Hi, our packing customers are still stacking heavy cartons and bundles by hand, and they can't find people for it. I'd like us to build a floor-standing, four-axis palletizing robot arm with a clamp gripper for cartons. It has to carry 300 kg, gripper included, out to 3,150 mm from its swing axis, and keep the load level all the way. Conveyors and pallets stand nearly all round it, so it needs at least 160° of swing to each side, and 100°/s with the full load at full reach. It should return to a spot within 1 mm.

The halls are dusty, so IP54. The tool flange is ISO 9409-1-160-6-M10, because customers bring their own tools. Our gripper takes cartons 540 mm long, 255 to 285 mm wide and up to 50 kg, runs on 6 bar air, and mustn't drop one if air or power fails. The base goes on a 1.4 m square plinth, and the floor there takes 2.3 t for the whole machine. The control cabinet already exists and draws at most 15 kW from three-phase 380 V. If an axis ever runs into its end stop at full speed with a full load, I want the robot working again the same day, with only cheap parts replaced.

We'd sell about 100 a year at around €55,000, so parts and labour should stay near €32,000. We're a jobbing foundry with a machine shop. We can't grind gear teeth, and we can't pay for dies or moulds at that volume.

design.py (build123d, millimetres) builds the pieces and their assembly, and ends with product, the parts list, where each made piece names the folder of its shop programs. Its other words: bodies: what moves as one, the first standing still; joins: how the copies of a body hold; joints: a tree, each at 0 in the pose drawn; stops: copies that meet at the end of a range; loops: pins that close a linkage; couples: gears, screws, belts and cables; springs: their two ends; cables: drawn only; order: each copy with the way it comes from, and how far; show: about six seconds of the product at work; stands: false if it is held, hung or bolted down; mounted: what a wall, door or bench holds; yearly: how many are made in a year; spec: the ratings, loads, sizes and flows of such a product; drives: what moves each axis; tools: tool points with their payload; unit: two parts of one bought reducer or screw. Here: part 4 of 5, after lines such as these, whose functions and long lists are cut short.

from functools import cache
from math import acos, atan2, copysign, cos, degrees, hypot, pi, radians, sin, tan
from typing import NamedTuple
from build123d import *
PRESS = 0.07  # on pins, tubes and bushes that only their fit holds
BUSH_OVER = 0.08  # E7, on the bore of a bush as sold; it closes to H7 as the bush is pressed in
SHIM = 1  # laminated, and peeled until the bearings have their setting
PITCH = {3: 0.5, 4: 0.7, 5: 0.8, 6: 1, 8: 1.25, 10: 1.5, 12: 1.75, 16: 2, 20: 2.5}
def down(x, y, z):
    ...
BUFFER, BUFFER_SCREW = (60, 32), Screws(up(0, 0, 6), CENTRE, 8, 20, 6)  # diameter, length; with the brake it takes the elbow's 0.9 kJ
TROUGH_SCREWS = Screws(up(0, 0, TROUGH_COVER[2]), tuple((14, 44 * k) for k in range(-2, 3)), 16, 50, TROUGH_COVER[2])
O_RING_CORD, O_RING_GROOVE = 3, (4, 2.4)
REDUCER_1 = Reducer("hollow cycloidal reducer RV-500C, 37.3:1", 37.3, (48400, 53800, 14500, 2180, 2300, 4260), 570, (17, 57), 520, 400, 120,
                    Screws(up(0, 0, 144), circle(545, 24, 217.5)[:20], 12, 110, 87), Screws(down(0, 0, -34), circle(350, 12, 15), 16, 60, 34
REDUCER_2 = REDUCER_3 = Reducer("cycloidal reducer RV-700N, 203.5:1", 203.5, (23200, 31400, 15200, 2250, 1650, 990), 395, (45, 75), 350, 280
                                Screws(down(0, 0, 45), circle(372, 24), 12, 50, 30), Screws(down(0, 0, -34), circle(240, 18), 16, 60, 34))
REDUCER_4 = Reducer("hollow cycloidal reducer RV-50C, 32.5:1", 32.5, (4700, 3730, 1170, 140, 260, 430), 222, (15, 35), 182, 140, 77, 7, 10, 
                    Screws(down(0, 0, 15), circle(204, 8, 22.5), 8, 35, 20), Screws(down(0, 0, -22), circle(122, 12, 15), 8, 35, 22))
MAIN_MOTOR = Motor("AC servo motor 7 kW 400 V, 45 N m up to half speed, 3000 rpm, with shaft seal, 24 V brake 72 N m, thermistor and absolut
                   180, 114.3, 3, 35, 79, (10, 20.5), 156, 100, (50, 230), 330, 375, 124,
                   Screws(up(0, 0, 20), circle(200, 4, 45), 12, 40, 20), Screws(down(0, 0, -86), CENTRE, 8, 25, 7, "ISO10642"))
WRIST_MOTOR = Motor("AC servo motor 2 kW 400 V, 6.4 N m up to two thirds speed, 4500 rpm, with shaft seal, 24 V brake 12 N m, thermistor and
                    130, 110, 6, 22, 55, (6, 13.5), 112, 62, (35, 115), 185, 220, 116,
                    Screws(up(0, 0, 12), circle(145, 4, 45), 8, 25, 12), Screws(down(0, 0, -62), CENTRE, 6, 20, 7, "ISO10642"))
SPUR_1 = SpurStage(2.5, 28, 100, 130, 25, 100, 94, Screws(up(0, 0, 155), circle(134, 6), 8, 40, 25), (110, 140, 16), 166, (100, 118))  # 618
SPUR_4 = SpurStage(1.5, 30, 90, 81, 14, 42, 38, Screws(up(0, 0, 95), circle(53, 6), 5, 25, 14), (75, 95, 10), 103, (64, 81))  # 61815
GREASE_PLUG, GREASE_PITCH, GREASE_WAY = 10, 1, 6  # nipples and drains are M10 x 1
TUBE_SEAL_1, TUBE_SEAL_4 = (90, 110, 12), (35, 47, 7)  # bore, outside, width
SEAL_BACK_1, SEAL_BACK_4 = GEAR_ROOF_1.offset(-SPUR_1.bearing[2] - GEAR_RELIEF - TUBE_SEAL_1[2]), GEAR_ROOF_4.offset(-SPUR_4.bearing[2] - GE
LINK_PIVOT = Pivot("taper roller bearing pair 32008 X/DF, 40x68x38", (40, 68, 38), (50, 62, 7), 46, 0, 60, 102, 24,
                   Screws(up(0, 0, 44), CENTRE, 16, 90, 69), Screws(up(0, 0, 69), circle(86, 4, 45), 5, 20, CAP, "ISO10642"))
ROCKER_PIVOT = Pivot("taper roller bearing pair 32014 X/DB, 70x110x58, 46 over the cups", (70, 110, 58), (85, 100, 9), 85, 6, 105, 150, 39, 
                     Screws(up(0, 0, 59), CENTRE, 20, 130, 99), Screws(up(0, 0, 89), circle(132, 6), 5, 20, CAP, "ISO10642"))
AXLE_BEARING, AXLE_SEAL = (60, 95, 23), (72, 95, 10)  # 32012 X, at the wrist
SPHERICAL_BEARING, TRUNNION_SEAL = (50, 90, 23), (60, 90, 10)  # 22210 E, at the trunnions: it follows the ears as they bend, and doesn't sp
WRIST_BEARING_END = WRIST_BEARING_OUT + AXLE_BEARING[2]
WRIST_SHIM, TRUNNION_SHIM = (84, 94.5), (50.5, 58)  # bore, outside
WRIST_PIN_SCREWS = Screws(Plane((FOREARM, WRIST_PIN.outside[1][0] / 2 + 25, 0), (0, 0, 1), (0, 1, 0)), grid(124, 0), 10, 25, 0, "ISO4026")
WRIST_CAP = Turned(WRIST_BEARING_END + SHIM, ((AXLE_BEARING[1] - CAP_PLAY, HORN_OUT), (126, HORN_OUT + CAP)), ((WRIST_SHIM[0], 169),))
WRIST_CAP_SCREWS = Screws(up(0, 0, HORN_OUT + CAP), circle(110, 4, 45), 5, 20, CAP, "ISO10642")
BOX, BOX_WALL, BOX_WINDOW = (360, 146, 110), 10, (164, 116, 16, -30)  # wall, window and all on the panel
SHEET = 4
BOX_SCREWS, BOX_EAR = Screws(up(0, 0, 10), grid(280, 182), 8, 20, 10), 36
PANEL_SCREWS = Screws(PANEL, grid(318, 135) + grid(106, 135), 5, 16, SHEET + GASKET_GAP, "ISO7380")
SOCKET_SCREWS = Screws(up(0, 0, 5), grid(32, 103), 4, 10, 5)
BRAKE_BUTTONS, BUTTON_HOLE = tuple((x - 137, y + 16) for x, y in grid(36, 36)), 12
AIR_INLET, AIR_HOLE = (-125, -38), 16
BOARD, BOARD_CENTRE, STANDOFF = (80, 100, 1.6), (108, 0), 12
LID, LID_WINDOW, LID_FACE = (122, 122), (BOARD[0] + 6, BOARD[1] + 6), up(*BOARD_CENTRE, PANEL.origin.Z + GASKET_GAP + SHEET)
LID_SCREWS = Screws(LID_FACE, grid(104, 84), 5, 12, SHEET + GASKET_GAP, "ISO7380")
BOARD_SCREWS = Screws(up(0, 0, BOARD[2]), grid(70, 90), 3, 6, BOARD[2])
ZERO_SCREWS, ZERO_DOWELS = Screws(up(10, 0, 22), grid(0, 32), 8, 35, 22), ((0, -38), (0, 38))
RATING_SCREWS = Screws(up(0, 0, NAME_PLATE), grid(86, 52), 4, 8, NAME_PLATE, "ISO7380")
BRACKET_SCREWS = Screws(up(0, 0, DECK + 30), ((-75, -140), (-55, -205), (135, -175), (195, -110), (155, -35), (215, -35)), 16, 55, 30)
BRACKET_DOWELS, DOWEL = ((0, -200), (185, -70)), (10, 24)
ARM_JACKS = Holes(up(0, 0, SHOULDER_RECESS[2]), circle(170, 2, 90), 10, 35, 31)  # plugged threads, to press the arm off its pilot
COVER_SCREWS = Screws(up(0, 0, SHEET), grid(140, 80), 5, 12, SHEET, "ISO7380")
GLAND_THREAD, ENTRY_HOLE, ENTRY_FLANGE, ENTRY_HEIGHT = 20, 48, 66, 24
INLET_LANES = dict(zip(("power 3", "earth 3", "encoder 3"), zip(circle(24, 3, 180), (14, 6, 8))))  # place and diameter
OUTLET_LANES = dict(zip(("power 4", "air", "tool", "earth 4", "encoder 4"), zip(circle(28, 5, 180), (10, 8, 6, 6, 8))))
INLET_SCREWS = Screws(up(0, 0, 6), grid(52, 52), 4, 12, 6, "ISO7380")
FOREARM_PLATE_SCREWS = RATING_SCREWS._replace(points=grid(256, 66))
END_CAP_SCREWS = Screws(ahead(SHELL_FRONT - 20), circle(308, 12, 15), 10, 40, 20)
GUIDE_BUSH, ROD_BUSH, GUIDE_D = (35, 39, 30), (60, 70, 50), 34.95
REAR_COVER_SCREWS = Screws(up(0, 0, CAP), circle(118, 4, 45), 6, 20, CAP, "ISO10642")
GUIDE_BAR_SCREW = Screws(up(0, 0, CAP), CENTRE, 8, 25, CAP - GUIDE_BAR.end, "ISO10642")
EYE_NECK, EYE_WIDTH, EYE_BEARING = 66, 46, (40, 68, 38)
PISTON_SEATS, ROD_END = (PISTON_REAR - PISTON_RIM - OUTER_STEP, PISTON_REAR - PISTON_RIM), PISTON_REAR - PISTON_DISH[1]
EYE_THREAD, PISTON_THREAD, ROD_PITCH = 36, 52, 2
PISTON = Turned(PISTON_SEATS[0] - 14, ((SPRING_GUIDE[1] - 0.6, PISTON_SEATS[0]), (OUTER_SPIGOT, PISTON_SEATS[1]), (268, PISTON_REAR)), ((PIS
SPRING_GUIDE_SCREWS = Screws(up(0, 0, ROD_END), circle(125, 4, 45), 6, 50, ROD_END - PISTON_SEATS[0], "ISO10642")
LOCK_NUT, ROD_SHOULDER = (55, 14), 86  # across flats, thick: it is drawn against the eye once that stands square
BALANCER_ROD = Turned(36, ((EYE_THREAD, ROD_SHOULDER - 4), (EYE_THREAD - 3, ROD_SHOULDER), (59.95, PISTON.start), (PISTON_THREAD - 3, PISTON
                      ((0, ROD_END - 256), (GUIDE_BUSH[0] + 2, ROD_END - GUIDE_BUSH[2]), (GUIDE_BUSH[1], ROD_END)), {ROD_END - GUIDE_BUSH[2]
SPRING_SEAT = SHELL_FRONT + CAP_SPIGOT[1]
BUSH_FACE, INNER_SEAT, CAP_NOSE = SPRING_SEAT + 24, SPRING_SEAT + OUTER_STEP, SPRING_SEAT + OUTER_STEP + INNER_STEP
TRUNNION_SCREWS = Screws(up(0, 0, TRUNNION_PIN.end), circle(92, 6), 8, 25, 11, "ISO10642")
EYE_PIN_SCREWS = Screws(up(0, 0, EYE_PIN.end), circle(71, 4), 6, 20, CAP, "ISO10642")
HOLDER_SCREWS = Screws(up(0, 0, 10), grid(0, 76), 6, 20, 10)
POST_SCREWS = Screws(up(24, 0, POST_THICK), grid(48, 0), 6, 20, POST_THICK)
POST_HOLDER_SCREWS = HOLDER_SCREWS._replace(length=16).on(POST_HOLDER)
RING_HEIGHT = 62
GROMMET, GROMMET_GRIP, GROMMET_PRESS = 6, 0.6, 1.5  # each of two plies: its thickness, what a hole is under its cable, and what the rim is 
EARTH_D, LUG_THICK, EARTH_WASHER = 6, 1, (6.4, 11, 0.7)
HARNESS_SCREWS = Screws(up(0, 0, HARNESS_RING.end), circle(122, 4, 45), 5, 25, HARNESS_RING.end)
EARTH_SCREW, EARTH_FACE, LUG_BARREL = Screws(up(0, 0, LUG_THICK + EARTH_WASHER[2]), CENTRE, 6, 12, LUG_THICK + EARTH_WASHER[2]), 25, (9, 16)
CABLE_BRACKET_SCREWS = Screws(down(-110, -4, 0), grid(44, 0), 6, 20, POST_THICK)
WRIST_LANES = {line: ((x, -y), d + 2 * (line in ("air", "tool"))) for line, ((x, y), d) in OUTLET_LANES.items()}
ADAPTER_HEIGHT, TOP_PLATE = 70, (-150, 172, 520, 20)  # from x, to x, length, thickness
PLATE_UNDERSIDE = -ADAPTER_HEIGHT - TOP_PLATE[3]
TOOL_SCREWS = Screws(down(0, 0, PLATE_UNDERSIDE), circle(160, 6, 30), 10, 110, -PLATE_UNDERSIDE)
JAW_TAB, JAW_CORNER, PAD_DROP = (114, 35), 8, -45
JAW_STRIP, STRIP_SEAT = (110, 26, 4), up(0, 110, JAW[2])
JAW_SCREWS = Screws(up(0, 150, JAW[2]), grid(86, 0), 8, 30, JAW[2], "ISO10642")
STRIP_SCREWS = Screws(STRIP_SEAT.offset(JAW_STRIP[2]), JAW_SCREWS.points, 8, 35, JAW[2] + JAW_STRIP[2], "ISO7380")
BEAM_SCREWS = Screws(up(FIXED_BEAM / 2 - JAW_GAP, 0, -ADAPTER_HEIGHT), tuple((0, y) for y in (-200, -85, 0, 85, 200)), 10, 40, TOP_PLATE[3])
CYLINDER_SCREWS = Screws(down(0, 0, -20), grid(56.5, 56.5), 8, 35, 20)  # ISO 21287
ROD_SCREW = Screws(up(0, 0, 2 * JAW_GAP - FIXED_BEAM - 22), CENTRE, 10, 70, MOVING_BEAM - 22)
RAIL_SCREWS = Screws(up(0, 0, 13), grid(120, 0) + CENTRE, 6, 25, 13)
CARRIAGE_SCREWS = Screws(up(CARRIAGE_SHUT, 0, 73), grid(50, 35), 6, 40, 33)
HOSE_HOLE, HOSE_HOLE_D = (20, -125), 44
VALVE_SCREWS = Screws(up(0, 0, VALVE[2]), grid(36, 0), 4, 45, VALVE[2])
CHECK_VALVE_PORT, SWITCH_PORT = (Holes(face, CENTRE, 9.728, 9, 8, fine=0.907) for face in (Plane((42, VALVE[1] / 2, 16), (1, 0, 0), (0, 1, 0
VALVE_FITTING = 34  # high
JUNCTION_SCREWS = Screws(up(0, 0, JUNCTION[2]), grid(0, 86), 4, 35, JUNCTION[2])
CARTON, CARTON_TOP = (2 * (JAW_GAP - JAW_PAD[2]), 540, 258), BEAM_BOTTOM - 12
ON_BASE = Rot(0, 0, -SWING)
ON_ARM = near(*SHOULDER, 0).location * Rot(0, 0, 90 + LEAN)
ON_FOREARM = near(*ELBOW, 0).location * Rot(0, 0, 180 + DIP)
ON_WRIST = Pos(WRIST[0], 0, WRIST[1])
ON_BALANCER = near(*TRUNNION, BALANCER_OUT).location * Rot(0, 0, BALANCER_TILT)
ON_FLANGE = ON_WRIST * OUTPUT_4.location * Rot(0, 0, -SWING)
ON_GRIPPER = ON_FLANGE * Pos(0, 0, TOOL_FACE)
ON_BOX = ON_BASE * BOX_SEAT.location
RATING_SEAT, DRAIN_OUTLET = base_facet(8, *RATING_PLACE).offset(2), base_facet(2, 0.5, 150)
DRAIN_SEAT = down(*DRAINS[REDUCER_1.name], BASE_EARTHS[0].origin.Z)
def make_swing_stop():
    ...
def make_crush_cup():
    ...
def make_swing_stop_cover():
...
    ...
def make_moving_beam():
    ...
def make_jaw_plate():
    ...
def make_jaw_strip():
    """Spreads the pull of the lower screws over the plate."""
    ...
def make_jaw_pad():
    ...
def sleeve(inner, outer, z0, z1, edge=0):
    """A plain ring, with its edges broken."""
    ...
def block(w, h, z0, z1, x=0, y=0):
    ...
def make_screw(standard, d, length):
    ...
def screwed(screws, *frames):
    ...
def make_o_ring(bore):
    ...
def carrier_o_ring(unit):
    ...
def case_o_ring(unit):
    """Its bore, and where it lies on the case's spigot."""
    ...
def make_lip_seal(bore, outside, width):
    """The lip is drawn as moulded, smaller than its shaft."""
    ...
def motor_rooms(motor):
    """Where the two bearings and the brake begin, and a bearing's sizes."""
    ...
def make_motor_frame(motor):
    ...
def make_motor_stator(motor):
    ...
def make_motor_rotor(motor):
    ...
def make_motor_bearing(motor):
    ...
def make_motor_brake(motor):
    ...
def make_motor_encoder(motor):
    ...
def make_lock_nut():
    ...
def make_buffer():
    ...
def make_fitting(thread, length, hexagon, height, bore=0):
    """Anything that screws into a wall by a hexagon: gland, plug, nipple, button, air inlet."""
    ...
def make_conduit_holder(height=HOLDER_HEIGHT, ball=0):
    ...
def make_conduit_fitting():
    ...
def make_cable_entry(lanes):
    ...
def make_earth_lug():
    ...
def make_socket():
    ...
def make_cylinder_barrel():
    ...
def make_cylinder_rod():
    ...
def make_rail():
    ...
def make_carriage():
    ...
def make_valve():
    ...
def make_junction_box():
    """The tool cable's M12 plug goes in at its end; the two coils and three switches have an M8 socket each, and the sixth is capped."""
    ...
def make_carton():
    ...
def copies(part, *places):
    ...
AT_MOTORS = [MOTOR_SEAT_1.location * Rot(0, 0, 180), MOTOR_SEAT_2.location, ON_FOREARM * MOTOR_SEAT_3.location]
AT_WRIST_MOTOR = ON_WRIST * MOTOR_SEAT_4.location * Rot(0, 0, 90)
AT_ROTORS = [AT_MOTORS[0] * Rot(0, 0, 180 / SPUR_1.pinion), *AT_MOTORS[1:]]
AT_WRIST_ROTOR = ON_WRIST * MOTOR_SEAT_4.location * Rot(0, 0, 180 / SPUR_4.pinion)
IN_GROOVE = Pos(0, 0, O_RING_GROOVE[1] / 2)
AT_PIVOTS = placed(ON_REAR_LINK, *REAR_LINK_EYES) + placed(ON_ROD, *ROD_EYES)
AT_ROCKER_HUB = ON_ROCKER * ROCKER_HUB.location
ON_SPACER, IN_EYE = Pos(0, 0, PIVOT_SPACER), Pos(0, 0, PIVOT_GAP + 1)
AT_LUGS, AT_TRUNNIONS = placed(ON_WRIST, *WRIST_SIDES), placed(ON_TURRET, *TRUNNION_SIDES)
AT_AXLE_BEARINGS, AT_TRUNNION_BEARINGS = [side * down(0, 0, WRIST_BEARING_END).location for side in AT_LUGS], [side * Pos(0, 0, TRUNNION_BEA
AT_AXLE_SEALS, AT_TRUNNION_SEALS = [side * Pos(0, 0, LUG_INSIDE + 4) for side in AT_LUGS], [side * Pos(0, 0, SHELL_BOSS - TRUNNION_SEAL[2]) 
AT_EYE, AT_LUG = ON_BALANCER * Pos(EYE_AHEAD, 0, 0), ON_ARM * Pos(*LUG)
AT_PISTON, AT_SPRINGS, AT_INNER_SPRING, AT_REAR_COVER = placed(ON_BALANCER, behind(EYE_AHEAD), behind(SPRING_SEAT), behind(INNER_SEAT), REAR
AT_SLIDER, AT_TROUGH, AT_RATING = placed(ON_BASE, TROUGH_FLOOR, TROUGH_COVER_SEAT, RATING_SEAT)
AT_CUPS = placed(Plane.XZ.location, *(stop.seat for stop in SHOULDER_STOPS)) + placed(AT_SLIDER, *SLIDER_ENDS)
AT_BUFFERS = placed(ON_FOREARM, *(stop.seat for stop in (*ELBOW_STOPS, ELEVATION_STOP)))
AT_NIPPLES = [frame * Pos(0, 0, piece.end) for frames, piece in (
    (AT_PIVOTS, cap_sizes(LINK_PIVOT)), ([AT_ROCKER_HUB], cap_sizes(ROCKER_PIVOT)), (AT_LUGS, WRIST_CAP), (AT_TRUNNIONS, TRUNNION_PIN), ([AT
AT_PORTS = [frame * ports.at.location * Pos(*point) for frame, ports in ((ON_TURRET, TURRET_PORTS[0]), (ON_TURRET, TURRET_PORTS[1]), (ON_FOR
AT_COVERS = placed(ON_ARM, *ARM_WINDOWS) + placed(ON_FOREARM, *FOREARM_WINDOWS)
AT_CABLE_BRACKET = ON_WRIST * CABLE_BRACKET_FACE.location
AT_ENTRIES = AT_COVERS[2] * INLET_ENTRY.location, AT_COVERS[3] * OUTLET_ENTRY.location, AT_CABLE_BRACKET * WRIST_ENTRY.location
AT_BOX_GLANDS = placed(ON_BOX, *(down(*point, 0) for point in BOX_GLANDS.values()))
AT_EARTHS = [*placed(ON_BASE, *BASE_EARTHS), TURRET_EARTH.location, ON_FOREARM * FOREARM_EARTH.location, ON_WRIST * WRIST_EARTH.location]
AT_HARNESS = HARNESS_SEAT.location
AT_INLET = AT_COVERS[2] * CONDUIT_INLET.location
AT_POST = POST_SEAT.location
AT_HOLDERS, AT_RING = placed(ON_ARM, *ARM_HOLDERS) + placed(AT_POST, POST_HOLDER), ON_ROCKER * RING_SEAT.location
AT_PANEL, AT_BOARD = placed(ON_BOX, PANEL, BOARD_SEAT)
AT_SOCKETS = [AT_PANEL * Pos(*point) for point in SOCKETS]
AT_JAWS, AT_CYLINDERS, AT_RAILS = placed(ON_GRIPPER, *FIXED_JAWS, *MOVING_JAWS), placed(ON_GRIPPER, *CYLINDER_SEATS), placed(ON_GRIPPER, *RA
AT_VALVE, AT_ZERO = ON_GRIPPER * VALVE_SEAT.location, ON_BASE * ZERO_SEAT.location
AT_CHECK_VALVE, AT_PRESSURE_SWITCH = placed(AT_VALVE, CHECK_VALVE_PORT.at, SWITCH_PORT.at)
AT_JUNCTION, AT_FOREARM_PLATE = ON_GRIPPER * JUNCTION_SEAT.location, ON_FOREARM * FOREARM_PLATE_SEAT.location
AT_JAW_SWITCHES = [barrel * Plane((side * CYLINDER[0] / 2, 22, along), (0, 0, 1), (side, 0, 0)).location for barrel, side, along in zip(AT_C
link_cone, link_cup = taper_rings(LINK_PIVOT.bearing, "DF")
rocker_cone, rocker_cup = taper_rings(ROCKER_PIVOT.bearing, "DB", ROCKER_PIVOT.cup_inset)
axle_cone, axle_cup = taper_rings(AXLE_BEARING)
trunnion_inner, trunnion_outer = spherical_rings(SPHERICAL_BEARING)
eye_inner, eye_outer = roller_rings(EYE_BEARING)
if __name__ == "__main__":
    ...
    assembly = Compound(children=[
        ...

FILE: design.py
        AT_WRIST_ROTOR * make_wrist_pinion_retainer(),  # Wrist pinion retainer-1
        ON_FLANGE * make_wrist_cable_tube(),  # Wrist cable tube-1
        ON_WRIST * SEAL_BACK_4.location * make_lip_seal(*TUBE_SEAL_4),  # Wrist tube seal-1

        *copies(make_motor_frame(MAIN_MOTOR), *AT_MOTORS),  # Main motor frame
        *copies(make_motor_stator(MAIN_MOTOR), *AT_MOTORS),  # Main motor stator
        *copies(make_motor_rotor(MAIN_MOTOR), *AT_ROTORS),  # Main motor rotor
        *copies(make_motor_bearing(MAIN_MOTOR), *(motor * Pos(0, 0, z) for motor in AT_MOTORS for z in motor_rooms(MAIN_MOTOR)[:2])),  # Main motor bearing
        *copies(make_motor_brake(MAIN_MOTOR), *AT_MOTORS),  # Main motor brake
        *copies(make_motor_encoder(MAIN_MOTOR), *AT_MOTORS),  # Main motor encoder
        *copies(make_o_ring(MAIN_MOTOR.o_ring), *(motor * IN_GROOVE for motor in AT_MOTORS)),  # Main flange O-ring
        *screwed(MAIN_MOTOR.screws, *AT_MOTORS),  # Main flange screw
        *screwed(MAIN_MOTOR.end_screw, *AT_MOTORS),  # Main shaft screw
        AT_WRIST_MOTOR * make_motor_frame(WRIST_MOTOR),  # Wrist motor frame-1
        AT_WRIST_MOTOR * make_motor_stator(WRIST_MOTOR),  # Wrist motor stator-1
        AT_WRIST_ROTOR * make_motor_rotor(WRIST_MOTOR),  # Wrist motor rotor-1
        *copies(make_motor_bearing(WRIST_MOTOR), *(AT_WRIST_MOTOR * Pos(0, 0, z) for z in motor_rooms(WRIST_MOTOR)[:2])),  # Wrist motor bearing
        AT_WRIST_MOTOR * make_motor_brake(WRIST_MOTOR),  # Wrist motor brake-1
        AT_WRIST_MOTOR * make_motor_encoder(WRIST_MOTOR),  # Wrist motor encoder-1
        AT_WRIST_MOTOR * IN_GROOVE * make_o_ring(WRIST_MOTOR.o_ring),  # Wrist flange O-ring-1
        *screwed(WRIST_MOTOR.screws, AT_WRIST_MOTOR),  # Wrist flange screw
        *screwed(WRIST_MOTOR.end_screw, AT_WRIST_MOTOR),  # Wrist shaft screw
        *copies(make_fitting(GREASE_PLUG, 8, 14, 7), *AT_PORTS),  # Grease plug
        *copies(make_fitting(ARM_JACKS.d, 8, 17, 8), *(ON_ARM * ARM_JACKS.at.location * Pos(*point) for point in ARM_JACKS.points)),  # Jacking plug
        *copies(make_fitting(GREASE_PLUG, 5.5, 11, 7, 2), *AT_NIPPLES),  # Grease nipple
        ON_BASE * DRAIN_SEAT.location * make_fitting(GREASE_PLUG, 7, 14, 20, 7),  # Drain fitting-1
        ON_BASE * DRAIN_OUTLET.location * make_fitting(AIR_HOLE, 26, 22, 14),  # Drain outlet-1
        ON_FLANGE * FLANGE_DRAIN.location * make_screw("ISO4026", GREASE_PLUG, 8),  # Flange drain plug-1
        *copies(make_crush_cup(), *AT_CUPS),  # Crush cup
        *copies(make_buffer(), *AT_BUFFERS),  # Stop buffer
        *screwed(BUFFER_SCREW, *AT_CUPS, *AT_BUFFERS),  # Stop screw
        AT_SLIDER * make_swing_stop(),  # Swing stop-1
        AT_TROUGH * make_swing_stop_cover(),  # Swing stop cover-1
        *screwed(TROUGH_SCREWS, AT_TROUGH),  # Trough screw
        AT_ZERO * make_zero_block(),  # Zero block-1
        *screwed(ZERO_SCREWS, AT_ZERO),  # Zero block screw

        *copies(make_link_pin(), *AT_PIVOTS),  # Link pin
        *copies(make_link_spacer(), *AT_PIVOTS),  # Link spacer
        *screwed(LINK_PIVOT.screw, *AT_PIVOTS),  # Link pin screw
        *copies(link_cone, *(pivot * ON_SPACER for pivot in AT_PIVOTS)),  # Link bearing inner
        *copies(link_cup, *(pivot * ON_SPACER for pivot in AT_PIVOTS)),  # Link bearing outer
        *copies(make_lip_seal(*LINK_PIVOT.seal), *(pivot * IN_EYE for pivot in AT_PIVOTS)),  # Link seal
        *copies(sleeve(*shim_sizes(LINK_PIVOT), LINK_PIVOT.cup_end, LINK_PIVOT.cup_end + SHIM), *AT_PIVOTS),  # Link shim
        *copies(make_link_cap(), *AT_PIVOTS),  # Link cap
        *screwed(LINK_PIVOT.cap_screws, *AT_PIVOTS),  # Link cap screw
        AT_ROCKER_HUB * make_rocker_pin(),  # Rocker pin-1
        AT_ROCKER_HUB * make_rocker_spacer(),  # Rocker spacer-1
        *screwed(ROCKER_PIVOT.screw, AT_ROCKER_HUB),  # Rocker pin screw
        AT_ROCKER_HUB * ON_SPACER * rocker_cone,  # Rocker bearing inner-1
        AT_ROCKER_HUB * ON_SPACER * rocker_cup,  # Rocker bearing outer-1
        AT_ROCKER_HUB * IN_EYE * make_lip_seal(*ROCKER_PIVOT.seal),  # Rocker seal-1
        AT_ROCKER_HUB * sleeve(*shim_sizes(ROCKER_PIVOT), ROCKER_PIVOT.cup_end, ROCKER_PIVOT.cup_end + SHIM),  # Rocker shim-1
        AT_ROCKER_HUB * make_rocker_cap(),  # Rocker cap-1
        *screwed(ROCKER_PIVOT.cap_screws, AT_ROCKER_HUB),  # Rocker cap screw
        AT_LUGS[0] * make_wrist_pin(),  # Wrist pin-1
        *screwed(WRIST_PIN_SCREWS, ON_FOREARM),  # Wrist pin screw
        *copies(make_wrist_spacer(), *AT_LUGS),  # Wrist spacer
        *copies(sleeve(*WRIST_SHIM, WRIST_BEARING_END, WRIST_CAP.start), *AT_LUGS),  # Wrist shim
        *copies(make_wrist_cap(), *AT_LUGS),  # Wrist cap
        *screwed(WRIST_CAP_SCREWS, *AT_LUGS),  # Wrist cap screw
        *copies(axle_cone, *AT_AXLE_BEARINGS),  # Axle bearing inner
        *copies(axle_cup, *AT_AXLE_BEARINGS),  # Axle bearing outer
        *copies(make_lip_seal(*AXLE_SEAL), *AT_AXLE_SEALS),  # Axle seal

        ON_BALANCER * make_balancer_shell(),  # Balancer shell-1
        ON_BALANCER * make_balancer_end_cap(),  # Balancer end cap-1
        *screwed(END_CAP_SCREWS, ON_BALANCER),  # End cap screw
        AT_SPRINGS * Pos(0, 0, BUSH_FACE - SPRING_SEAT) * sleeve(ROD_BUSH[0] + BUSH_OVER, ROD_BUSH[1] + PRESS, -ROD_BUSH[2], 0, 0.8),  # Rod bush-1
        AT_PISTON * make_balancer_rod(),  # Balancer rod-1
        AT_PISTON * make_balancer_piston(),  # Balancer piston-1
        AT_PISTON * sleeve(GUIDE_BUSH[0] + BUSH_OVER, GUIDE_BUSH[1] + PRESS, ROD_END - GUIDE_BUSH[2], ROD_END, 0.4),  # Guide bush-1
        AT_SPRINGS * make_outer_spring(),  # Outer spring-1
        AT_INNER_SPRING * make_inner_spring(),  # Inner spring-1
        AT_PISTON * make_spring_guide(),  # Spring guide-1
        *screwed(SPRING_GUIDE_SCREWS, AT_PISTON),  # Guide screw
        AT_PISTON * Pos(0, 0, EYE_NECK) * make_lock_nut(),  # Eye lock nut-1
        AT_REAR_COVER * make_balancer_rear_cover(),  # Balancer rear cover-1
        AT_REAR_COVER * make_guide_bar(),  # Guide bar-1
        *screwed(GUIDE_BAR_SCREW, AT_REAR_COVER),  # Guide bar screw
        *screwed(REAR_COVER_SCREWS, AT_REAR_COVER),  # Rear cover screw
        AT_EYE * make_rod_eye(),  # Rod eye-1
        AT_EYE * eye_inner,  # Eye bearing inner-1
        AT_EYE * eye_outer,  # Eye bearing outer-1
        AT_LUG * make_eye_pin(),  # Eye pin-1
        AT_LUG * make_eye_spacer(),  # Eye spacer-1
        *screwed(EYE_PIN_SCREWS, AT_LUG),  # Eye pin screw
        *copies(make_trunnion_pin(), *AT_TRUNNIONS),  # Trunnion pin
        *copies(sleeve(*TRUNNION_SHIM, SPHERICAL_BEARING[2], SPHERICAL_BEARING[2] + SHIM), *AT_TRUNNION_BEARINGS),  # Trunnion shim
        *copies(trunnion_inner, *AT_TRUNNION_BEARINGS),  # Trunnion bearing inner
        *copies(trunnion_outer, *AT_TRUNNION_BEARINGS),  # Trunnion bearing outer
        *copies(make_lip_seal(*TRUNNION_SEAL), *AT_TRUNNION_SEALS),  # Trunnion seal
        *screwed(TRUNNION_SCREWS, *AT_TRUNNIONS),  # Trunnion screw

        *copies(make_arm_cover(), *AT_COVERS[:2]),  # Arm cover
        AT_COVERS[2] * make_inlet_cover(),  # Inlet cover-1
        AT_COVERS[3] * make_outlet_cover(),  # Outlet cover-1
        *screwed(COVER_SCREWS, *AT_COVERS),  # Cover screw
        *copies(make_fitting(GLAND_THREAD, 6, 24, 24, 14.5), *AT_BOX_GLANDS),  # Cable gland
        AT_INLET * make_conduit_fitting(),  # Conduit fitting-1
        AT_ENTRIES[0] * make_cable_entry(INLET_LANES),  # Inlet split gland-1
        AT_ENTRIES[1] * make_cable_entry(OUTLET_LANES),  # Outlet split gland-1
        AT_CABLE_BRACKET * make_wrist_cable_bracket(),  # Wrist cable bracket-1
        *screwed(CABLE_BRACKET_SCREWS, AT_CABLE_BRACKET),  # Cable bracket screw
        AT_ENTRIES[2] * make_cable_entry(WRIST_LANES),  # Wrist split gland-1
        *screwed(INLET_SCREWS, AT_INLET, *AT_ENTRIES),  # Fitting screw
        AT_POST * make_conduit_post(),  # Conduit post-1
        *screwed(POST_SCREWS, AT_POST),  # Post screw
        *copies(make_conduit_holder(), *AT_HOLDERS),  # Conduit clamp
        AT_RING * make_conduit_holder(RING_HEIGHT, 52),  # Conduit swivel holder-1
        *screwed(HOLDER_SCREWS, *AT_HOLDERS[:2], AT_RING),  # Holder screw
        *screwed(POST_HOLDER_SCREWS, AT_POST),  # Post holder screw
        *copies(make_harness_grommet(), AT_HARNESS * Pos(0, 0, -1), AT_HARNESS * Pos(0, 0, GROMMET - 1)),  # Harness grommet
        AT_HARNESS * make_harness_clamp_ring(),  # Harness clamp ring-1
        *screwed(HARNESS_SCREWS, AT_HARNESS),  # Harness screw
        *copies(make_earth_lug(), *AT_EARTHS),  # Earth lug
        *copies(sleeve(*EARTH_WASHER[:2], LUG_THICK, EARTH_SCREW.grip), *AT_EARTHS),  # Earth lock washer
        *screwed(EARTH_SCREW, *AT_EARTHS),  # Earth screw

        ON_BOX * make_connector_box(),  # Connector box-1
        *screwed(BOX_SCREWS, ON_BOX),  # Box screw
        ON_BOX * Pos(0, 0, BOX[2]) * make_panel_gasket(),  # Panel gasket-1
        AT_PANEL * Pos(0, 0, -SHEET) * make_connector_panel(),  # Connector panel-1
        *screwed(PANEL_SCREWS, ON_BOX),  # Panel screw
        AT_SOCKETS[0] * make_socket(),  # Power socket-1
        AT_SOCKETS[1] * make_socket(),  # Signal socket-1
        *screwed(SOCKET_SCREWS, *AT_SOCKETS),  # Socket screw

        *copies(make_fitting(BUTTON_HOLE, 20, 16, 9), *(AT_PANEL * Pos(*point) for point in BRAKE_BUTTONS)),  # Release button
        AT_PANEL * Pos(*AIR_INLET) * make_fitting(AIR_HOLE, 22, 19, 16, 8),  # Air inlet-1
        AT_PANEL * Pos(*BOARD_CENTRE) * make_lid_gasket(),  # Lid gasket-1
        ON_BOX * LID_FACE.offset(-SHEET).location * make_service_lid(),  # Service lid-1
        *screwed(LID_SCREWS, ON_BOX),  # Lid screw
        AT_BOARD * make_service_board(),  # Service board-1
        *copies(sleeve(3, 4.2, 0, STANDOFF), *(AT_BOARD * Pos(*point, -STANDOFF) for point in BOARD_SCREWS.points)),  # Standoff
        *screwed(BOARD_SCREWS, AT_BOARD),  # Board screw

        ON_GRIPPER * make_gripper_adapter(),  # Gripper adapter-1
        ON_GRIPPER * make_gripper_plate(),  # Gripper plate-1
        *screwed(TOOL_SCREWS, ON_GRIPPER),  # Tool screw
        ON_GRIPPER * make_fixed_beam(),  # Fixed beam-1
        *screwed(BEAM_SCREWS, ON_GRIPPER),  # Beam screw
        ON_GRIPPER * make_moving_beam(),  # Moving beam-1
        *copies(make_jaw_plate(), *AT_JAWS),  # Jaw plate
        *copies(make_jaw_pad(), *(jaw * down(0, PAD_DROP, 0).location for jaw in AT_JAWS)),  # Jaw pad
        *screwed(JAW_SCREWS, *AT_JAWS),  # Plate screw
        *copies(make_jaw_strip(), *(jaw * STRIP_SEAT.location for jaw in AT_JAWS)),  # Jaw strip
        *screwed(STRIP_SCREWS, *AT_JAWS),  # Strip screw
        *copies(make_cylinder_barrel(), *AT_CYLINDERS),  # Cylinder barrel
        *copies(make_cylinder_rod(), *AT_CYLINDERS),  # Cylinder rod
        *copies(block(24, 6, 0, 5), *AT_JAW_SWITCHES),  # Cylinder switch
        *screwed(CYLINDER_SCREWS, *AT_CYLINDERS),  # Barrel screw
        *screwed(ROD_SCREW, *AT_CYLINDERS),  # Rod end screw
        *copies(make_rail(), *AT_RAILS),  # Rail
        *screwed(RAIL_SCREWS, *AT_RAILS),  # Rail screw
        *copies(make_carriage(), *AT_RAILS),  # Rail carriage
        *screwed(CARRIAGE_SCREWS, *AT_RAILS),  # Carriage screw
        AT_VALVE * make_valve(),  # Solenoid valve-1
        *screwed(VALVE_SCREWS, AT_VALVE),  # Valve screw
        AT_CHECK_VALVE * make_fitting(CHECK_VALVE_PORT.d, 6, 14, VALVE_FITTING, 6),  # Check valve-1
        AT_PRESSURE_SWITCH * make_fitting(SWITCH_PORT.d, 6, 19, VALVE_FITTING),  # Pressure switch-1
        AT_JUNCTION * make_junction_box(),  # Junction box-1
        *screwed(JUNCTION_SCREWS, AT_JUNCTION),  # Junction screw
        *copies(make_hose_grommet(), *(ON_GRIPPER * Pos(*HOSE_HOLE, z) for z in (-ADAPTER_HEIGHT - GROMMET, PLATE_UNDERSIDE))),  # Hose grommet
        ON_GRIPPER * Pos(0, 0, CARTON_TOP) * make_carton(),  # Carton-1
    ])


# ================================================================ Product
YELLOW, DARK, BLACK = "#f5ab12 paint", "#3c3b47 paint", "#17171a paint"
IRON, ALLOY, C45, S235, GEAR_STEEL, ALUMINIUM = "ductile iron", "alloy steel 42CrMo4", "steel C45", "mild steel S235", "case-hardening steel 16MnCr5", "aluminium 6061-T6"
MADE = {
    (IRON, DARK): ["Base"],
    (IRON, YELLOW): ["Turret", "Balancer bracket", "Lower arm", "Forearm", "Wrist housing", "Rocker", "Rear link", "Front rod", "Balancer shell", "Balancer end cap"],
    (ALLOY, "blackened steel"): ["Link pin", "Link spacer", "Rocker pin", "Wrist pin", "Guide bar", "Swing stop"],
    (ALLOY, YELLOW): ["Trunnion pin", "Eye pin"],
    (ALLOY, "chrome"): ["Balancer rod"],
    (C45, "blackened steel"): ["Tool flange", "Eye spacer", "Rocker spacer", "Wrist spacer", "Turret pinion retainer", "Wrist pinion retainer", "Balancer piston", "Rod eye",
                               "Base cable tube", "Wrist cable tube"],
    (S235, YELLOW): ["Link cap", "Rocker cap", "Wrist cap", "Balancer rear cover", "Arm cover", "Inlet cover", "Outlet cover", "Wrist cable bracket"],
    (S235, "zinc steel"): ["Conduit post", "Connector panel", "Harness clamp ring", "Service lid", "Crush cup"],
    (S235, DARK): ["Zero block"],
    ("structural steel S355", DARK): ["Swing stop cover"],
    (S235, "#565b63 paint"): ["Jaw strip"],
    (GEAR_STEEL, "steel"): ["Turret centre gear", "Turret pinion", "Wrist centre gear", "Wrist pinion"],
    ("spring steel", "blackened steel"): ["Outer spring", "Inner spring"],
    ("aluminium A356", "#a9abb4 paint"): ["Connector box"],
    (ALUMINIUM, "#2c292c paint"): ["Gripper adapter", "Gripper plate", "Fixed beam", "Moving beam"],
    (ALUMINIUM, BLACK): ["Jaw plate"],
    (ALUMINIUM, "aluminium"): ["Rating plate"],
    (ALUMINIUM, "#ecc53c paint"): ["Forearm plate"],
    ("acetal (POM)", "white plastic"): ["Spring guide"],
    ("rubber NBR", "black rubber"): ["Jaw pad", "Panel gasket", "Lid gasket", "Harness grommet", "Hose grommet"],
    ("FR4", "green plastic"): ["Service board"],
}
REDUCERS = {1: REDUCER_1, 2: REDUCER_2, 3: REDUCER_3, 4: REDUCER_4}
MOTORS = {"Main": MAIN_MOTOR, "Wrist": WRIST_MOTOR}
PIVOTS = {"Link": LINK_PIVOT, "Rocker": ROCKER_PIVOT}
# Cap screws are of class 12.9, the others 10.9. All but the earth screws go in with thread lock, as do the threads of the balancer's rod.
SCREWS = {
    "Bracket screw": BRACKET_SCREWS, "Turret gear screw": SPUR_1.screws, "Wrist gear screw": SPUR_4.screws, "Stop screw": BUFFER_SCREW, "Zero block screw": ZERO_SCREWS,
    "Wrist cap screw": WRIST_CAP_SCREWS, "End cap screw": END_CAP_SCREWS, "Rear cover screw": REAR_COVER_SCREWS, "Eye pin screw": EYE_PIN_SCREWS, "Trunnion screw": TRUNNION_SCREWS,
    "Cover screw": COVER_SCREWS, "Fitting screw": INLET_SCREWS, "Post screw": POST_SCREWS, "Holder screw": HOLDER_SCREWS, "Post holder screw": POST_HOLDER_SCREWS,
    "Box screw": BOX_SCREWS, "Panel screw": PANEL_SCREWS, "Socket screw": SOCKET_SCREWS, "Board screw": BOARD_SCREWS, "Tool screw": TOOL_SCREWS, "Beam screw": BEAM_SCREWS,
    "Plate screw": JAW_SCREWS, "Barrel screw": CYLINDER_SCREWS, "Rod end screw": ROD_SCREW, "Rail screw": RAIL_SCREWS, "Carriage screw": CARRIAGE_SCREWS, "Valve screw": VALVE_SCREWS,
    "Harness screw": HARNESS_SCREWS, "Earth screw": EARTH_SCREW, "Trough screw": TROUGH_SCREWS, "Wrist pin screw": WRIST_PIN_SCREWS, "Guide screw": SPRING_GUIDE_SCREWS, "Lid screw": LID_SCREWS,
    "Strip screw": STRIP_SCREWS, "Junction screw": JUNCTION_SCREWS, "Rating plate screw": RATING_SCREWS, "Forearm plate screw": FOREARM_PLATE_SCREWS,
    "Guide bar screw": GUIDE_BAR_SCREW, "Cable bracket screw": CABLE_BRACKET_SCREWS,
    **{f"Axis {k} case screw": unit.case_screws for k, unit in REDUCERS.items()}, **{f"Axis {k} output screw": unit.carrier_screws for k, unit in REDUCERS.items()},
    **{f"{size} flange screw": motor.screws for size, motor in MOTORS.items()}, **{f"{size} shaft screw": motor.end_screw for size, motor in MOTORS.items()},
    **{f"{size} pin screw": pivot.screw for size, pivot in PIVOTS.items()}, **{f"{size} cap screw": pivot.cap_screws for size, pivot in PIVOTS.items()},
}


def spot(frame, *point):
    return [round(v, 4) for v in (frame * Pos(*point)).position] if point else spot(frame, 0, 0, 0)


def way(frame, x=0, y=0, z=0):
    return [round(v, 6) for v in (Vector(spot(frame, 1000 * x, 1000 * y, 1000 * z)) - frame.position).normalized()]


def names(piece, *numbers):
    return [f"{piece}-{k}" for k in numbers or [1]]


def screw_set(piece, *sets):
    """The copies of the first, second, ... set of a screw."""
    count = len(SCREWS[piece].points)
    return names(piece, *((number - 1) * count + k + 1 for number in sets or [1] for k in range(count)))


def thread(d, pitch, z0, z1, male=True, frame=Location()):
    return {"male": male, "d": d, "pitch": pitch, "from": spot(frame, 0, 0, z0), "to": spot(frame, 0, 0, z1)}


def threads(holes):
    return [thread(holes.d, holes.fine or PITCH[holes.d], 0, -holes.thread, False, holes.at.location * Pos(*point)) for point in holes.points]


def bought(name, finish, grams, material="steel", **more):
    return {"bought": name, "finish": finish, "material": material, "grams": round(grams, 1), **more}


def seal(sizes):
    return bought("rotary shaft seal {}x{}x{} NBR".format(*sizes), "black rubber", sizes[1] / 2, "rubber NBR")


def reducer_pieces(k):
    unit, stage = REDUCERS[k], {1: SPUR_1, 4: SPUR_4}.get(k)
    case, carrier, disc, crank, bearing, gear = unit.grams
    return {
        f"Reducer {k} case": bought(unit.name, DARK if k == 1 else YELLOW, case, threads=threads(unit.case_screws.tapped()) if k == 1 else []),
        f"Reducer {k} carrier": bought(unit.name, "steel", carrier, threads=threads(unit.carrier_screws.tapped())),
        f"Reducer {k} cycloid disc": bought(unit.name, "steel", disc),
        f"Reducer {k} crankshaft": bought(unit.name, "steel", crank),
        f"Reducer {k} main bearing": bought(unit.name, "steel", bearing),
        f"Reducer {k} seal": bought(unit.name, "black rubber", bearing / 20, "rubber NBR"),
        f"Reducer {k} input gear": bought(unit.name, "steel", gear * (0.88 if stage else 1), threads=threads(stage.screws.tapped()) if stage else []),
        **({f"Reducer {k} input bearing": bought(unit.name, "steel", 0.12 * gear)} if stage else {}),
        f"Axis {k} O-ring": {"bought": f"ORING {carrier_o_ring(unit)}x{O_RING_CORD}"},
        f"Axis {k} case O-ring": {"bought": f"ORING {case_o_ring(unit)[0]}x{O_RING_CORD}"},
    }


def motor_pieces(size):
    motor = MOTORS[size]
    grams = 1000 * motor.kg
    return {
        f"{size} motor frame": bought(motor.name, "#2a2a2e paint", 0.22 * grams, "aluminium"),
        f"{size} motor stator": bought(motor.name, "copper", 0.38 * grams),
        f"{size} motor rotor": bought(motor.name, "steel", 0.26 * grams, threads=threads(motor.end_screw.tapped())),
        f"{size} motor bearing": bought(motor.name, "steel", 0.01 * grams),
        f"{size} motor brake": bought(motor.name, "zinc steel", 0.11 * grams),
        f"{size} motor encoder": bought(motor.name, "black plastic", 0.01 * grams, "aluminium"),
        f"{size} flange O-ring": {"bought": f"ORING {motor.o_ring}x{O_RING_CORD}"},
    }


def bearing_pieces(piece, name, grams):
    return {f"{piece} bearing {ring}": bought(name, "steel", share * grams) for ring, share in (("inner", 0.65), ("outer", 0.35))}  # rollers and balls go with the inner ring


AIR_CYLINDER, GUIDE = "compact pneumatic cylinder ISO 21287, bore 63 mm, stroke 50 mm, extended rod, 6 bar, with 24 V position switch", "profile rail HGR25 with carriage HGH25HA"
PIECES = {
    **{name: {"folder": name.lower().replace(" ", "_"), "material": material, "finish": finish} for (material, finish), group in MADE.items() for name in group},
    **{name: {"bought": screws.name} for name, screws in SCREWS.items()},
    **{name: piece for k in REDUCERS for name, piece in reducer_pieces(k).items()}, **motor_pieces("Main"), **motor_pieces("Wrist"),
    **bearing_pieces("Link", LINK_PIVOT.name, 560), **bearing_pieces("Rocker", ROCKER_PIVOT.name, 1900), **bearing_pieces("Trunnion", "spherical roller bearing 22210 E/C3, 50x90x23", 600),
    **bearing_pieces("Axle", "taper roller bearing 32012 X, 60x95x23", 590), **bearing_pieces("Eye", "sealed cylindrical roller bearing SL04 5008 PP C3, 40x68x38", 560),
    **bearing_pieces("Turret gear", "deep groove ball bearing 61822, 110x140x16", 500), **bearing_pieces("Wrist gear", "deep groove ball bearing 61815, 75x95x10", 150),
    "Link seal": seal(LINK_PIVOT.seal), "Rocker seal": seal(ROCKER_PIVOT.seal), "Axle seal": seal(AXLE_SEAL), "Turret tube seal": seal(TUBE_SEAL_1), "Wrist tube seal": seal(TUBE_SEAL_4),
    "Trunnion seal": seal(TRUNNION_SEAL),
    **{name: bought("laminated shim ring {}x{}x{}".format(*sizes, SHIM), "stainless steel", 0.0079 * pi / 4 * (sizes[1] ** 2 - sizes[0] ** 2) * SHIM)
       for name, sizes in (("Wrist shim", WRIST_SHIM), ("Trunnion shim", TRUNNION_SHIM), *((f"{size} shim", shim_sizes(pivot)) for size, pivot in PIVOTS.items()))},
    "Dowel": {"bought": "ISO2338 {}x{}".format(*DOWEL)},
    "Diamond pin": bought("diamond locating pin {}x{}, shank m6, head e8".format(*DOWEL), "steel", 12),
    "Standoff": {"bought": f"STANDOFF M3x{STANDOFF}"},
    "Rod bush": bought("self-lubricating bronze bush {}x{}x{}".format(*ROD_BUSH), "bronze", 430, "bronze"),
    "Guide bush": bought("wrapped self-lubricating bronze bush {}x{}x{}".format(*GUIDE_BUSH), "bronze", 58, "bronze"),
    "Stop buffer": bought("polyurethane stop buffer {}x{} on a steel back plate".format(*BUFFER), "#d9a520 plastic", 210),
    "Eye lock nut": bought("thin nut DIN 936 M36x2", "zinc steel", 180, threads=[thread(EYE_THREAD, ROD_PITCH, 0, LOCK_NUT[1], False)]),
    "Grease nipple": bought("flush grease nipple DIN 3405 M10x1", YELLOW, 6, threads=[thread(GREASE_PLUG, GREASE_PITCH, 0, -5.5)]),
    "Drain fitting": bought("push-in fitting for 8 mm hose, M10x1", "nickel", 15, "brass", threads=[thread(GREASE_PLUG, GREASE_PITCH, 0, -7)]),
    "Drain outlet": bought("bulkhead fitting for 8 mm hose, M16x1.5, with screw cap", "nickel", 45, "brass", threads=[thread(AIR_HOLE, 1.5, 0, -12)]),
    "Flange drain plug": bought("hexagon socket plug DIN 906 M10x1", "zinc steel", 3, threads=[thread(GREASE_PLUG, GREASE_PITCH, 0, -8)]),
    "Grease plug": bought("screw plug M10 with sealing washer", "zinc steel", 12, threads=[thread(GREASE_PLUG, PITCH[GREASE_PLUG], 0, -8)]),
    "Jacking plug": bought("hexagon screw plug M10", "zinc steel", 16, threads=[thread(ARM_JACKS.d, PITCH[ARM_JACKS.d], 0, -8)]),
    "Cable gland": bought("cable gland M20x1.5", "nickel", 40, "brass", threads=[thread(GLAND_THREAD, 1.5, 0, -6)]),  # each has the insert for its cable; all are drawn with the widest
    "Earth lug": bought("angled ring terminal M6 for 6 mm2", "tin", 4, "copper"),
    "Earth lock washer": bought("toothed lock washer DIN 6798 A 6.4", "zinc steel", 0.3),
    "Conduit fitting": bought("split flanged gland for corrugated conduit NW36, with a spigot that lines the hole", "black plastic", 80, "PA6"),
    **{f"{end} split gland": bought(f"split flanged cable gland with slit grommets for {len(lanes)} cables, IP54", "black plastic", 70, "PA6") for end, lanes in (("Inlet", INLET_LANES), ("Outlet", OUTLET_LANES), ("Wrist", WRIST_LANES))},
    "Conduit clamp": bought("system holder for corrugated conduit NW36", BLACK, 170, "aluminium"),
    "Conduit swivel holder": bought("ball-joint holder for corrugated conduit NW36", "#6a6470 paint", 800, "aluminium"),
    "Power socket": bought("keyed bulkhead connector Han-Modular 16 B, 12 x 40 A 690 V and earth", "#8d9096 paint", 380, "aluminium"),
    "Signal socket": bought("keyed bulkhead connector Han 72 DD in 16 B, 10 A 250 V", "#8d9096 paint", 320, "aluminium"),
    "Release button": bought("momentary push button M12, 24 V 2 A, IP65", "stainless steel", 12, threads=[thread(BUTTON_HOLE, 0.75, 0, -12)]),
    "Air inlet": bought("push-in bulkhead fitting for 8 mm hose, M16x1.5", "nickel", 35, "brass", threads=[thread(AIR_HOLE, 1.5, 0, -12)]),
    "Cylinder barrel": bought(AIR_CYLINDER, "aluminium", 750, "aluminium", threads=threads(CYLINDER_SCREWS.tapped())),
    "Cylinder rod": bought(AIR_CYLINDER, "chrome", 330, threads=threads(ROD_SCREW.tapped())),
    "Cylinder switch": bought(AIR_CYLINDER, "black plastic", 8, "PA6"),
    "Rail": bought(GUIDE, "steel", 510),
    "Rail carriage": bought(GUIDE, "steel", 510, threads=threads(CARRIAGE_SCREWS.tapped())),
    "Solenoid valve": bought("5/2 double solenoid valve G1/8, 24 V 2 W", "aluminium", 220, "aluminium", threads=threads(CHECK_VALVE_PORT) + threads(SWITCH_PORT)),
    "Check valve": bought("non-return valve G1/8 with push-in fitting for 8 mm hose", "nickel", 25, "brass", threads=[thread(CHECK_VALVE_PORT.d, CHECK_VALVE_PORT.fine, 0, -6)]),
    "Pressure switch": bought("pressure switch G1/8, 24 V, set to 5 bar", "stainless steel", 60, threads=[thread(SWITCH_PORT.d, SWITCH_PORT.fine, 0, -6)]),
    "Junction box": bought("sensor and actuator box 24 V, M12 8-pin plug to six M8 sockets, one with a cap, IP67", "black plastic", 110, "PA6"),
    "Carton": bought("filled carton 540 x 270 x 258", "#6f95e6 paint", 5000, "card", prop=True),
}
for painted in ("Axis 2 output screw", "Axis 3 output screw", "Forearm plate screw", "Axis 4 case screw", "Link cap screw", "Rocker cap screw", "Wrist cap screw", "End cap screw", "Rear cover screw", "Eye pin screw", "Trunnion screw"):
    PIECES[painted]["finish"] = YELLOW
PIECES["Balancer rod"]["threads"] = [thread(EYE_THREAD, ROD_PITCH, BALANCER_ROD.start, ROD_SHOULDER - 4), thread(PISTON_THREAD, ROD_PITCH, PISTON.start + 4, ROD_END)]
PIECES["Balancer piston"]["threads"] = [thread(PISTON_THREAD, ROD_PITCH, PISTON.start, ROD_END, False)]
PIECES["Rod eye"]["threads"] = threads(ROD_EYE_CUTS[-1])


def case_side(k):
    return [f"Reducer {k} case-1", f"Reducer {k} seal-1", *names(f"Reducer {k} main bearing", 1, 2)]


def output_side(k):
    return [f"Reducer {k} carrier-1", *names(f"Reducer {k} cycloid disc", 1, 2), *names(f"Reducer {k} crankshaft", 1, 2, 3), *names(f"Reducer {k} input bearing") * (k in (1, 4))]


def motor_still(size, k=1):
    return [*(f"{size} motor {part}-{k}" for part in ("frame", "stator", "brake", "encoder")), *names(f"{size} motor bearing", 2 * k - 1, 2 * k)]


def drive_side(k, size="Main"):
    """All of a drive that stays with the reducer's case."""
    copy = k if size == "Main" else 1
    return [*case_side(k), f"Axis {k} case O-ring-1", *screw_set(f"Axis {k} case screw"), *motor_still(size, copy), f"{size} flange O-ring-{copy}", *screw_set(f"{size} flange screw", copy)]


def driven_side(k):
    return [*output_side(k), f"Axis {k} O-ring-1", *screw_set(f"Axis {k} output screw")]


def pin_side(size, *numbers):
    return [copy for part in ("pin", "spacer", "pin screw", "bearing inner") for copy in names(f"{size} {part}", *numbers)]


def eye_side(size, *numbers):
    return [copy for part in ("bearing outer", "seal", "shim", "cap") for copy in names(f"{size} {part}", *numbers)] + screw_set(f"{size} cap screw", *numbers)


def earth_point(k):
    return [f"Earth lug-{k}", f"Earth lock washer-{k}", f"Earth screw-{k}"]


BODIES = {
    "base": ["Base-1", *driven_side(1)],
    "turret": ["Turret-1", "Balancer bracket-1", *screw_set("Bracket screw"), "Dowel-1", "Diamond pin-1", *drive_side(1), *drive_side(2), "Turret tube seal-1", "Turret gear bearing outer-1", *names("Grease plug", 1, 2, 3, 4),
               *names("Crush cup", 1, 2), *names("Stop screw", 1, 2), *pin_side("Link", 1), *names("Trunnion pin", 1, 2), *names("Trunnion shim", 1, 2), *screw_set("Trunnion screw", 1, 2), *names("Trunnion bearing inner", 1, 2),
               *names("Grease nipple", 8, 9), "Conduit post-1", *screw_set("Post screw"), "Conduit clamp-3", *screw_set("Post holder screw"), *names("Harness grommet", 1, 2), "Harness clamp ring-1", *screw_set("Harness screw"), *earth_point(5)],
    "lower arm": ["Lower arm-1", *driven_side(2), *driven_side(3), *pin_side("Rocker"), "Eye pin-1", "Eye spacer-1", "Eye bearing inner-1", *screw_set("Eye pin screw"), "Grease nipple-10", *names("Jacking plug", 1, 2),
                  *names("Arm cover", 1, 2), *screw_set("Cover screw", 1, 2), *names("Conduit clamp", 1, 2), *screw_set("Holder screw", 1, 2)],
    "forearm": ["Forearm-1", *drive_side(3), *names("Grease plug", 5, 6), "Wrist pin-1", *names("Wrist spacer", 1, 2), *names("Axle bearing inner", 1, 2), "Inlet cover-1", "Outlet cover-1",
                *screw_set("Cover screw", 3, 4), "Inlet split gland-1", "Outlet split gland-1", *earth_point(6), "Conduit fitting-1", *screw_set("Fitting screw", 1, 2, 3),
                *names("Stop buffer", 1, 2, 3), *names("Stop screw", 5, 6, 7), *screw_set("Wrist pin screw"), "Forearm plate-1", *screw_set("Forearm plate screw")],
    "wrist": ["Wrist housing-1", *drive_side(4, "Wrist"), "Wrist tube seal-1", "Wrist gear bearing outer-1", *names("Grease plug", 7, 8), *pin_side("Link", 4), *names("Axle bearing outer", 1, 2), *names("Axle seal", 1, 2),
              *names("Wrist shim", 1, 2), *names("Wrist cap", 1, 2), *screw_set("Wrist cap screw", 1, 2), *names("Grease nipple", 6, 7), *earth_point(7),
              "Wrist cable bracket-1", *screw_set("Cable bracket screw"), "Wrist split gland-1", *screw_set("Fitting screw", 4)],
    "flange": ["Tool flange-1", *driven_side(4), "Wrist cable tube-1", "Dowel-2", "Gripper adapter-1", "Gripper plate-1", *screw_set("Tool screw"), "Fixed beam-1", *screw_set("Beam screw"),
               *names("Jaw plate", 1, 2), *names("Jaw pad", 1, 2), *screw_set("Plate screw", 1, 2), *names("Cylinder barrel", 1, 2), *screw_set("Barrel screw", 1, 2),
               *names("Rail", 1, 2), *screw_set("Rail screw", 1, 2), "Solenoid valve-1", *screw_set("Valve screw"), *names("Hose grommet", 1, 2), "Carton-1",
               "Flange drain plug-1", "Dowel-4", *names("Jaw strip", 1, 2), *screw_set("Strip screw", 1, 2), *names("Cylinder switch", 1, 2), "Check valve-1", "Pressure switch-1",
               "Junction box-1", *screw_set("Junction screw")],
    "jaw": ["Moving beam-1", *names("Jaw plate", 3, 4), *names("Jaw pad", 3, 4), *screw_set("Plate screw", 3, 4), *names("Cylinder rod", 1, 2), *names("Rod end screw", 1, 2),
            *names("Rail carriage", 1, 2), *screw_set("Carriage screw", 1, 2), *names("Jaw strip", 3, 4), *screw_set("Strip screw", 3, 4)],
    "swing stop": ["Swing stop-1", *names("Crush cup", 3, 4), *names("Stop screw", 3, 4)],
    "rocker": ["Rocker-1", *eye_side("Rocker"), *pin_side("Link", 2, 3), "Conduit swivel holder-1", *screw_set("Holder screw", 3), "Grease nipple-5"],
    "rear link": ["Rear link-1", *eye_side("Link", 1, 2), *names("Grease nipple", 1, 2)],
    "front rod": ["Front rod-1", *eye_side("Link", 3, 4), *names("Grease nipple", 3, 4)],
    "balancer": ["Balancer shell-1", "Balancer end cap-1", *screw_set("End cap screw"), "Rod bush-1", "Outer spring-1", "Inner spring-1", "Balancer rear cover-1", "Guide bar-1",
                 "Guide bar screw-1", *screw_set("Rear cover screw"), *names("Trunnion bearing outer", 1, 2), *names("Trunnion seal", 1, 2)],
    "balancer rod": ["Balancer rod-1", "Balancer piston-1", "Guide bush-1", "Rod eye-1", "Eye bearing outer-1", "Eye lock nut-1", "Spring guide-1", *screw_set("Guide screw")],
    "centre gear 1": ["Reducer 1 input gear-1", "Turret centre gear-1", *screw_set("Turret gear screw"), "Turret gear bearing inner-1"],
    "rotor 1": ["Main motor rotor-1", "Turret pinion-1", "Turret pinion retainer-1", "Main shaft screw-1"],
    "rotor 2": ["Main motor rotor-2", "Reducer 2 input gear-1", "Main shaft screw-2"],
    "rotor 3": ["Main motor rotor-3", "Reducer 3 input gear-1", "Main shaft screw-3"],
    "centre gear 4": ["Reducer 4 input gear-1", "Wrist centre gear-1", *screw_set("Wrist gear screw"), "Wrist gear bearing inner-1"],
    "rotor 4": ["Wrist motor rotor-1", "Wrist pinion-1", "Wrist pinion retainer-1", "Wrist shaft screw-1"],
}
# Seals and dowels are drawn at their nominal sizes, without their oversize
PRESSED = {
    "Base-1": ["Base cable tube-1", "Dowel-3", "Diamond pin-2"], "Tool flange-1": ["Wrist cable tube-1", "Dowel-2"], "Turret-1": ["Turret tube seal-1", "Dowel-1", "Diamond pin-1"],
    "Wrist housing-1": ["Wrist tube seal-1", *names("Axle seal", 1, 2)], "Balancer shell-1": [*names("Trunnion seal", 1, 2), *names("Trunnion bearing outer", 1, 2)],
    "Rear link-1": names("Link seal", 1, 2), "Front rod-1": names("Link seal", 3, 4), "Rocker-1": ["Rocker seal-1"],
    "Wrist pin-1": names("Axle bearing inner", 1, 2), "Turret centre gear-1": ["Turret gear bearing inner-1"], "Wrist centre gear-1": ["Wrist gear bearing inner-1"],
    "Balancer end cap-1": ["Rod bush-1"], "Balancer rod-1": ["Guide bush-1"], "Rod eye-1": ["Eye bearing outer-1"], "Balancer rear cover-1": ["Guide bar-1"],
    "Service lid-1": names("Standoff", 1, 2, 3, 4), "Gripper plate-1": [*names("Hose grommet", 1, 2), "Dowel-4"], "Harness clamp ring-1": names("Harness grommet", 1, 2),
    "Rocker pin-1": ["Rocker bearing inner-1"], **{f"Link pin-{k}": [f"Link bearing inner-{k}"] for k in (1, 2, 3, 4)},
}
UP, DOWN, NEAR, FAR = [0, 0, 1], [0, 0, -1], [0, -1, 0], [0, 1, 0]


def hinge(name, on, moves, at, axis, limits=None, pose=0):
    return {"name": name, "type": "hinge", "on": on, "moves": moves, "at": at, "axis": axis, **({"range": [end - pose for end in limits]} if limits else {})}


def put(what, side=None, travel=120):
    return {"put": what if isinstance(what, list) else [what], **({"from": side, "travel": travel} if side else {})}


def drive_in(piece, side, *sets):
    return put(screw_set(piece, *sets), side, SCREWS[piece].length + 10)


def aside(name, steps, side, travel):
    return [{"group": name, "steps": steps}, put("@" + name, side, travel)]


def fit_motor(size, k, side, *on_shaft):
    back = [-v for v in side]
    steps = [put([*motor_still(size, k), f"{size} motor rotor-{k}"]), put(f"{size} flange O-ring-{k}", back), *(put(copy, back) for copy in on_shaft), drive_in(f"{size} shaft screw", back, k)]
    return [*aside(f"{size} motor {k}", steps, side, 200), drive_in(f"{size} flange screw", side, k)]


def fill_eye(size, k, side):
    back = [-v for v in side]
    return [put(f"{size} seal-{k}", side), put([f"{size} bearing inner-{k}", f"{size} bearing outer-{k}"], side), put(f"{size} spacer-{k}", back)]


def pin_eye(size, k, side):
    return [put(f"{size} pin-{k}", side), drive_in(f"{size} pin screw", side, k), put(f"{size} shim-{k}", side, 30), put(f"{size} cap-{k}", side, 30), drive_in(f"{size} cap screw", side, k)]


def fit_earths(side, *numbers):
    return [put(names("Earth lug", *numbers), side, 30), put(names("Earth lock washer", *numbers), side, 30), drive_in("Earth screw", side, *numbers)]


def both_rings(bearing, k):
    return [f"{bearing} bearing inner-{k}", f"{bearing} bearing outer-{k}"]


def fit_stops(*screws):
    stops = [(f"{piece}-{k + 1}", way(place, z=1)) for piece, places in (("Crush cup", AT_CUPS), ("Stop buffer", AT_BUFFERS)) for k, place in enumerate(places)]
    return [step for k in screws for step in (put(*stops[k - 1], 40), put(f"Stop screw-{k}", stops[k - 1][1], 110))]


def screw_on(copy, frame):
    return put(copy, way(frame, z=1), 30)


FORWARD, REARWARD = way(ON_BALANCER, -1), way(ON_BALANCER, 1)
OUT_OF_BOX, INTO_BOX = way(ON_BOX, z=1), way(ON_BOX, z=-1)
OPENING, CLOSING = way(ON_GRIPPER, 1), way(ON_GRIPPER, -1)
ORDER = [
    put("Base-1"), put("Base cable tube-1", UP), *fit_earths(DOWN, 1, 2, 3, 4),  # on a stand that is open below
    put("Drain fitting-1", DOWN, 30), screw_on("Drain outlet-1", ON_BASE * DRAIN_OUTLET.location), screw_on("Rating plate-1", AT_RATING), drive_in("Rating plate screw", way(AT_RATING, z=1)),
    *aside("swing stop", [put("Swing stop-1"), *fit_stops(3, 4)], UP, 80), put("Swing stop cover-1", UP), drive_in("Trough screw", UP), put(["Dowel-3", "Diamond pin-2"], UP),
    *aside("reducer 1", [put([*case_side(1), *output_side(1), "Reducer 1 input gear-1"]), put("Axis 1 O-ring-1", DOWN), put("Axis 1 case O-ring-1", UP),
                         put("Turret centre gear-1", UP), drive_in("Turret gear screw", UP), put(both_rings("Turret gear", 1), UP)], UP, 240),
    drive_in("Axis 1 output screw", DOWN),
    *aside("turret", [put("Turret-1"), put("Turret tube seal-1", DOWN, 150), put(["Dowel-1", "Diamond pin-1"], UP)], UP, 200), drive_in("Axis 1 case screw", UP),
    put("Zero block-1", UP), drive_in("Zero block screw", UP), put(names("Grease plug", 1, 2), FAR), put(names("Grease plug", 3, 4), UP),
    *aside("harness clamp", [put("Harness clamp ring-1"), put("Harness grommet-2", DOWN), put("Harness grommet-1", DOWN)], UP, 120), drive_in("Harness screw", UP),
    *fit_earths(UP, 5),
    *fit_motor("Main", 1, UP, "Turret pinion-1", "Turret pinion retainer-1"),
    *aside("reducer 2", [put([*case_side(2), *output_side(2)]), put("Axis 2 case O-ring-1", FAR)], NEAR, 200),
    drive_in("Axis 2 case screw", NEAR), *fit_motor("Main", 2, FAR, "Reducer 2 input gear-1"),
    *fit_stops(1, 2), put("Axis 2 O-ring-1", NEAR),
    put("Lower arm-1", NEAR), drive_in("Axis 2 output screw", NEAR), put(names("Jacking plug", 1, 2), NEAR),
    put(names("Arm cover", 1, 2), FAR), drive_in("Cover screw", FAR, 1, 2),
    put("Balancer bracket-1", UP, 40), drive_in("Bracket screw", UP),
    *aside("forearm", [put("Forearm-1"), *aside("reducer 3", [put([*case_side(3), *output_side(3)]), put("Axis 3 case O-ring-1", FAR)], NEAR, 180),
                       drive_in("Axis 3 case screw", NEAR), put("Axis 3 O-ring-1", NEAR), *fit_stops(5, 6, 7), put("Forearm plate-1", NEAR), drive_in("Forearm plate screw", NEAR),
                       put(names("Grease plug", 5, 6), FAR), *fit_motor("Main", 3, FAR, "Reducer 3 input gear-1")], FAR, 180),
    drive_in("Axis 3 output screw", NEAR),
    *aside("wrist", [
        put("Wrist housing-1"), put("Wrist tube seal-1", DOWN), put(names("Grease plug", 7, 8), UP),
        *aside("reducer 4", [put([*case_side(4), *output_side(4), "Reducer 4 input gear-1"]), put("Axis 4 case O-ring-1", UP), put("Wrist centre gear-1", UP), drive_in("Wrist gear screw", UP), put(both_rings("Wrist gear", 1), UP)], DOWN, 120),
        drive_in("Axis 4 case screw", DOWN), put("Axis 4 O-ring-1", DOWN),
        *aside("flange", [put("Tool flange-1"), put("Wrist cable tube-1", UP), put("Dowel-2", DOWN), put("Flange drain plug-1", DOWN)], DOWN, 150), drive_in("Axis 4 output screw", DOWN),
        *fit_motor("Wrist", 1, UP, "Wrist pinion-1", "Wrist pinion retainer-1"), put("Axle seal-1", NEAR), put("Axle seal-2", FAR)], [-1, 0, 0], 250),
    put("Wrist pin-1", NEAR, 350),
    *(step for k, side in ((1, NEAR), (2, FAR)) for step in (put(f"Wrist spacer-{k}", side), put(both_rings("Axle", k), side), put(f"Wrist shim-{k}", side), put(f"Wrist cap-{k}", side), drive_in("Wrist cap screw", side, k))),
    drive_in("Wrist pin screw", way(ON_FOREARM, y=1)),
    *aside("balancer", [  # the end cap goes on in a guarded press, and the eye is pinned at the dead centre; both stand here as fitted
        put("Balancer shell-1"),
        *aside("piston rod", [put("Balancer rod-1"), put("Guide bush-1", REARWARD), put("Balancer piston-1", REARWARD),
                              put("Spring guide-1", FORWARD, 840), drive_in("Guide screw", REARWARD)], FORWARD, 790),
        put("Inner spring-1", FORWARD, 820), put("Outer spring-1", FORWARD, 840),
        *aside("end cap", [put("Balancer end cap-1"), put("Rod bush-1", REARWARD)], FORWARD, 160), drive_in("End cap screw", FORWARD),
        put("Eye lock nut-1", FORWARD, 60), *aside("rod eye", [put("Rod eye-1"), put(both_rings("Eye", 1), NEAR), put("Eye spacer-1", FAR)], FORWARD, 60),
        *aside("guide", [put("Balancer rear cover-1"), put("Guide bar-1", FORWARD), drive_in("Guide bar screw", REARWARD)], REARWARD, 330), drive_in("Rear cover screw", REARWARD),
        put(both_rings("Trunnion", 1), NEAR), put("Trunnion seal-1", NEAR), put(both_rings("Trunnion", 2), FAR), put("Trunnion seal-2", FAR)], REARWARD, 750),
    *(step for k, side, back in ((1, NEAR, FAR), (2, FAR, NEAR)) for step in (
        *aside(f"trunnion {k}", [put(f"Trunnion pin-{k}"), put(f"Trunnion shim-{k}", back)], side, 120), drive_in("Trunnion screw", side, k))),
    put("Eye pin-1", NEAR, 200), drive_in("Eye pin screw", NEAR),  # the links follow, once the crane's sling is off the balancer
    *aside("rocker", [put("Rocker-1"), *fill_eye("Rocker", 1, NEAR)], NEAR, 120), *pin_eye("Rocker", 1, NEAR),
    *aside("rear link", [put("Rear link-1"), *fill_eye("Link", 1, FAR), *fill_eye("Link", 2, FAR)], FAR, 120), *pin_eye("Link", 1, FAR), *pin_eye("Link", 2, FAR),
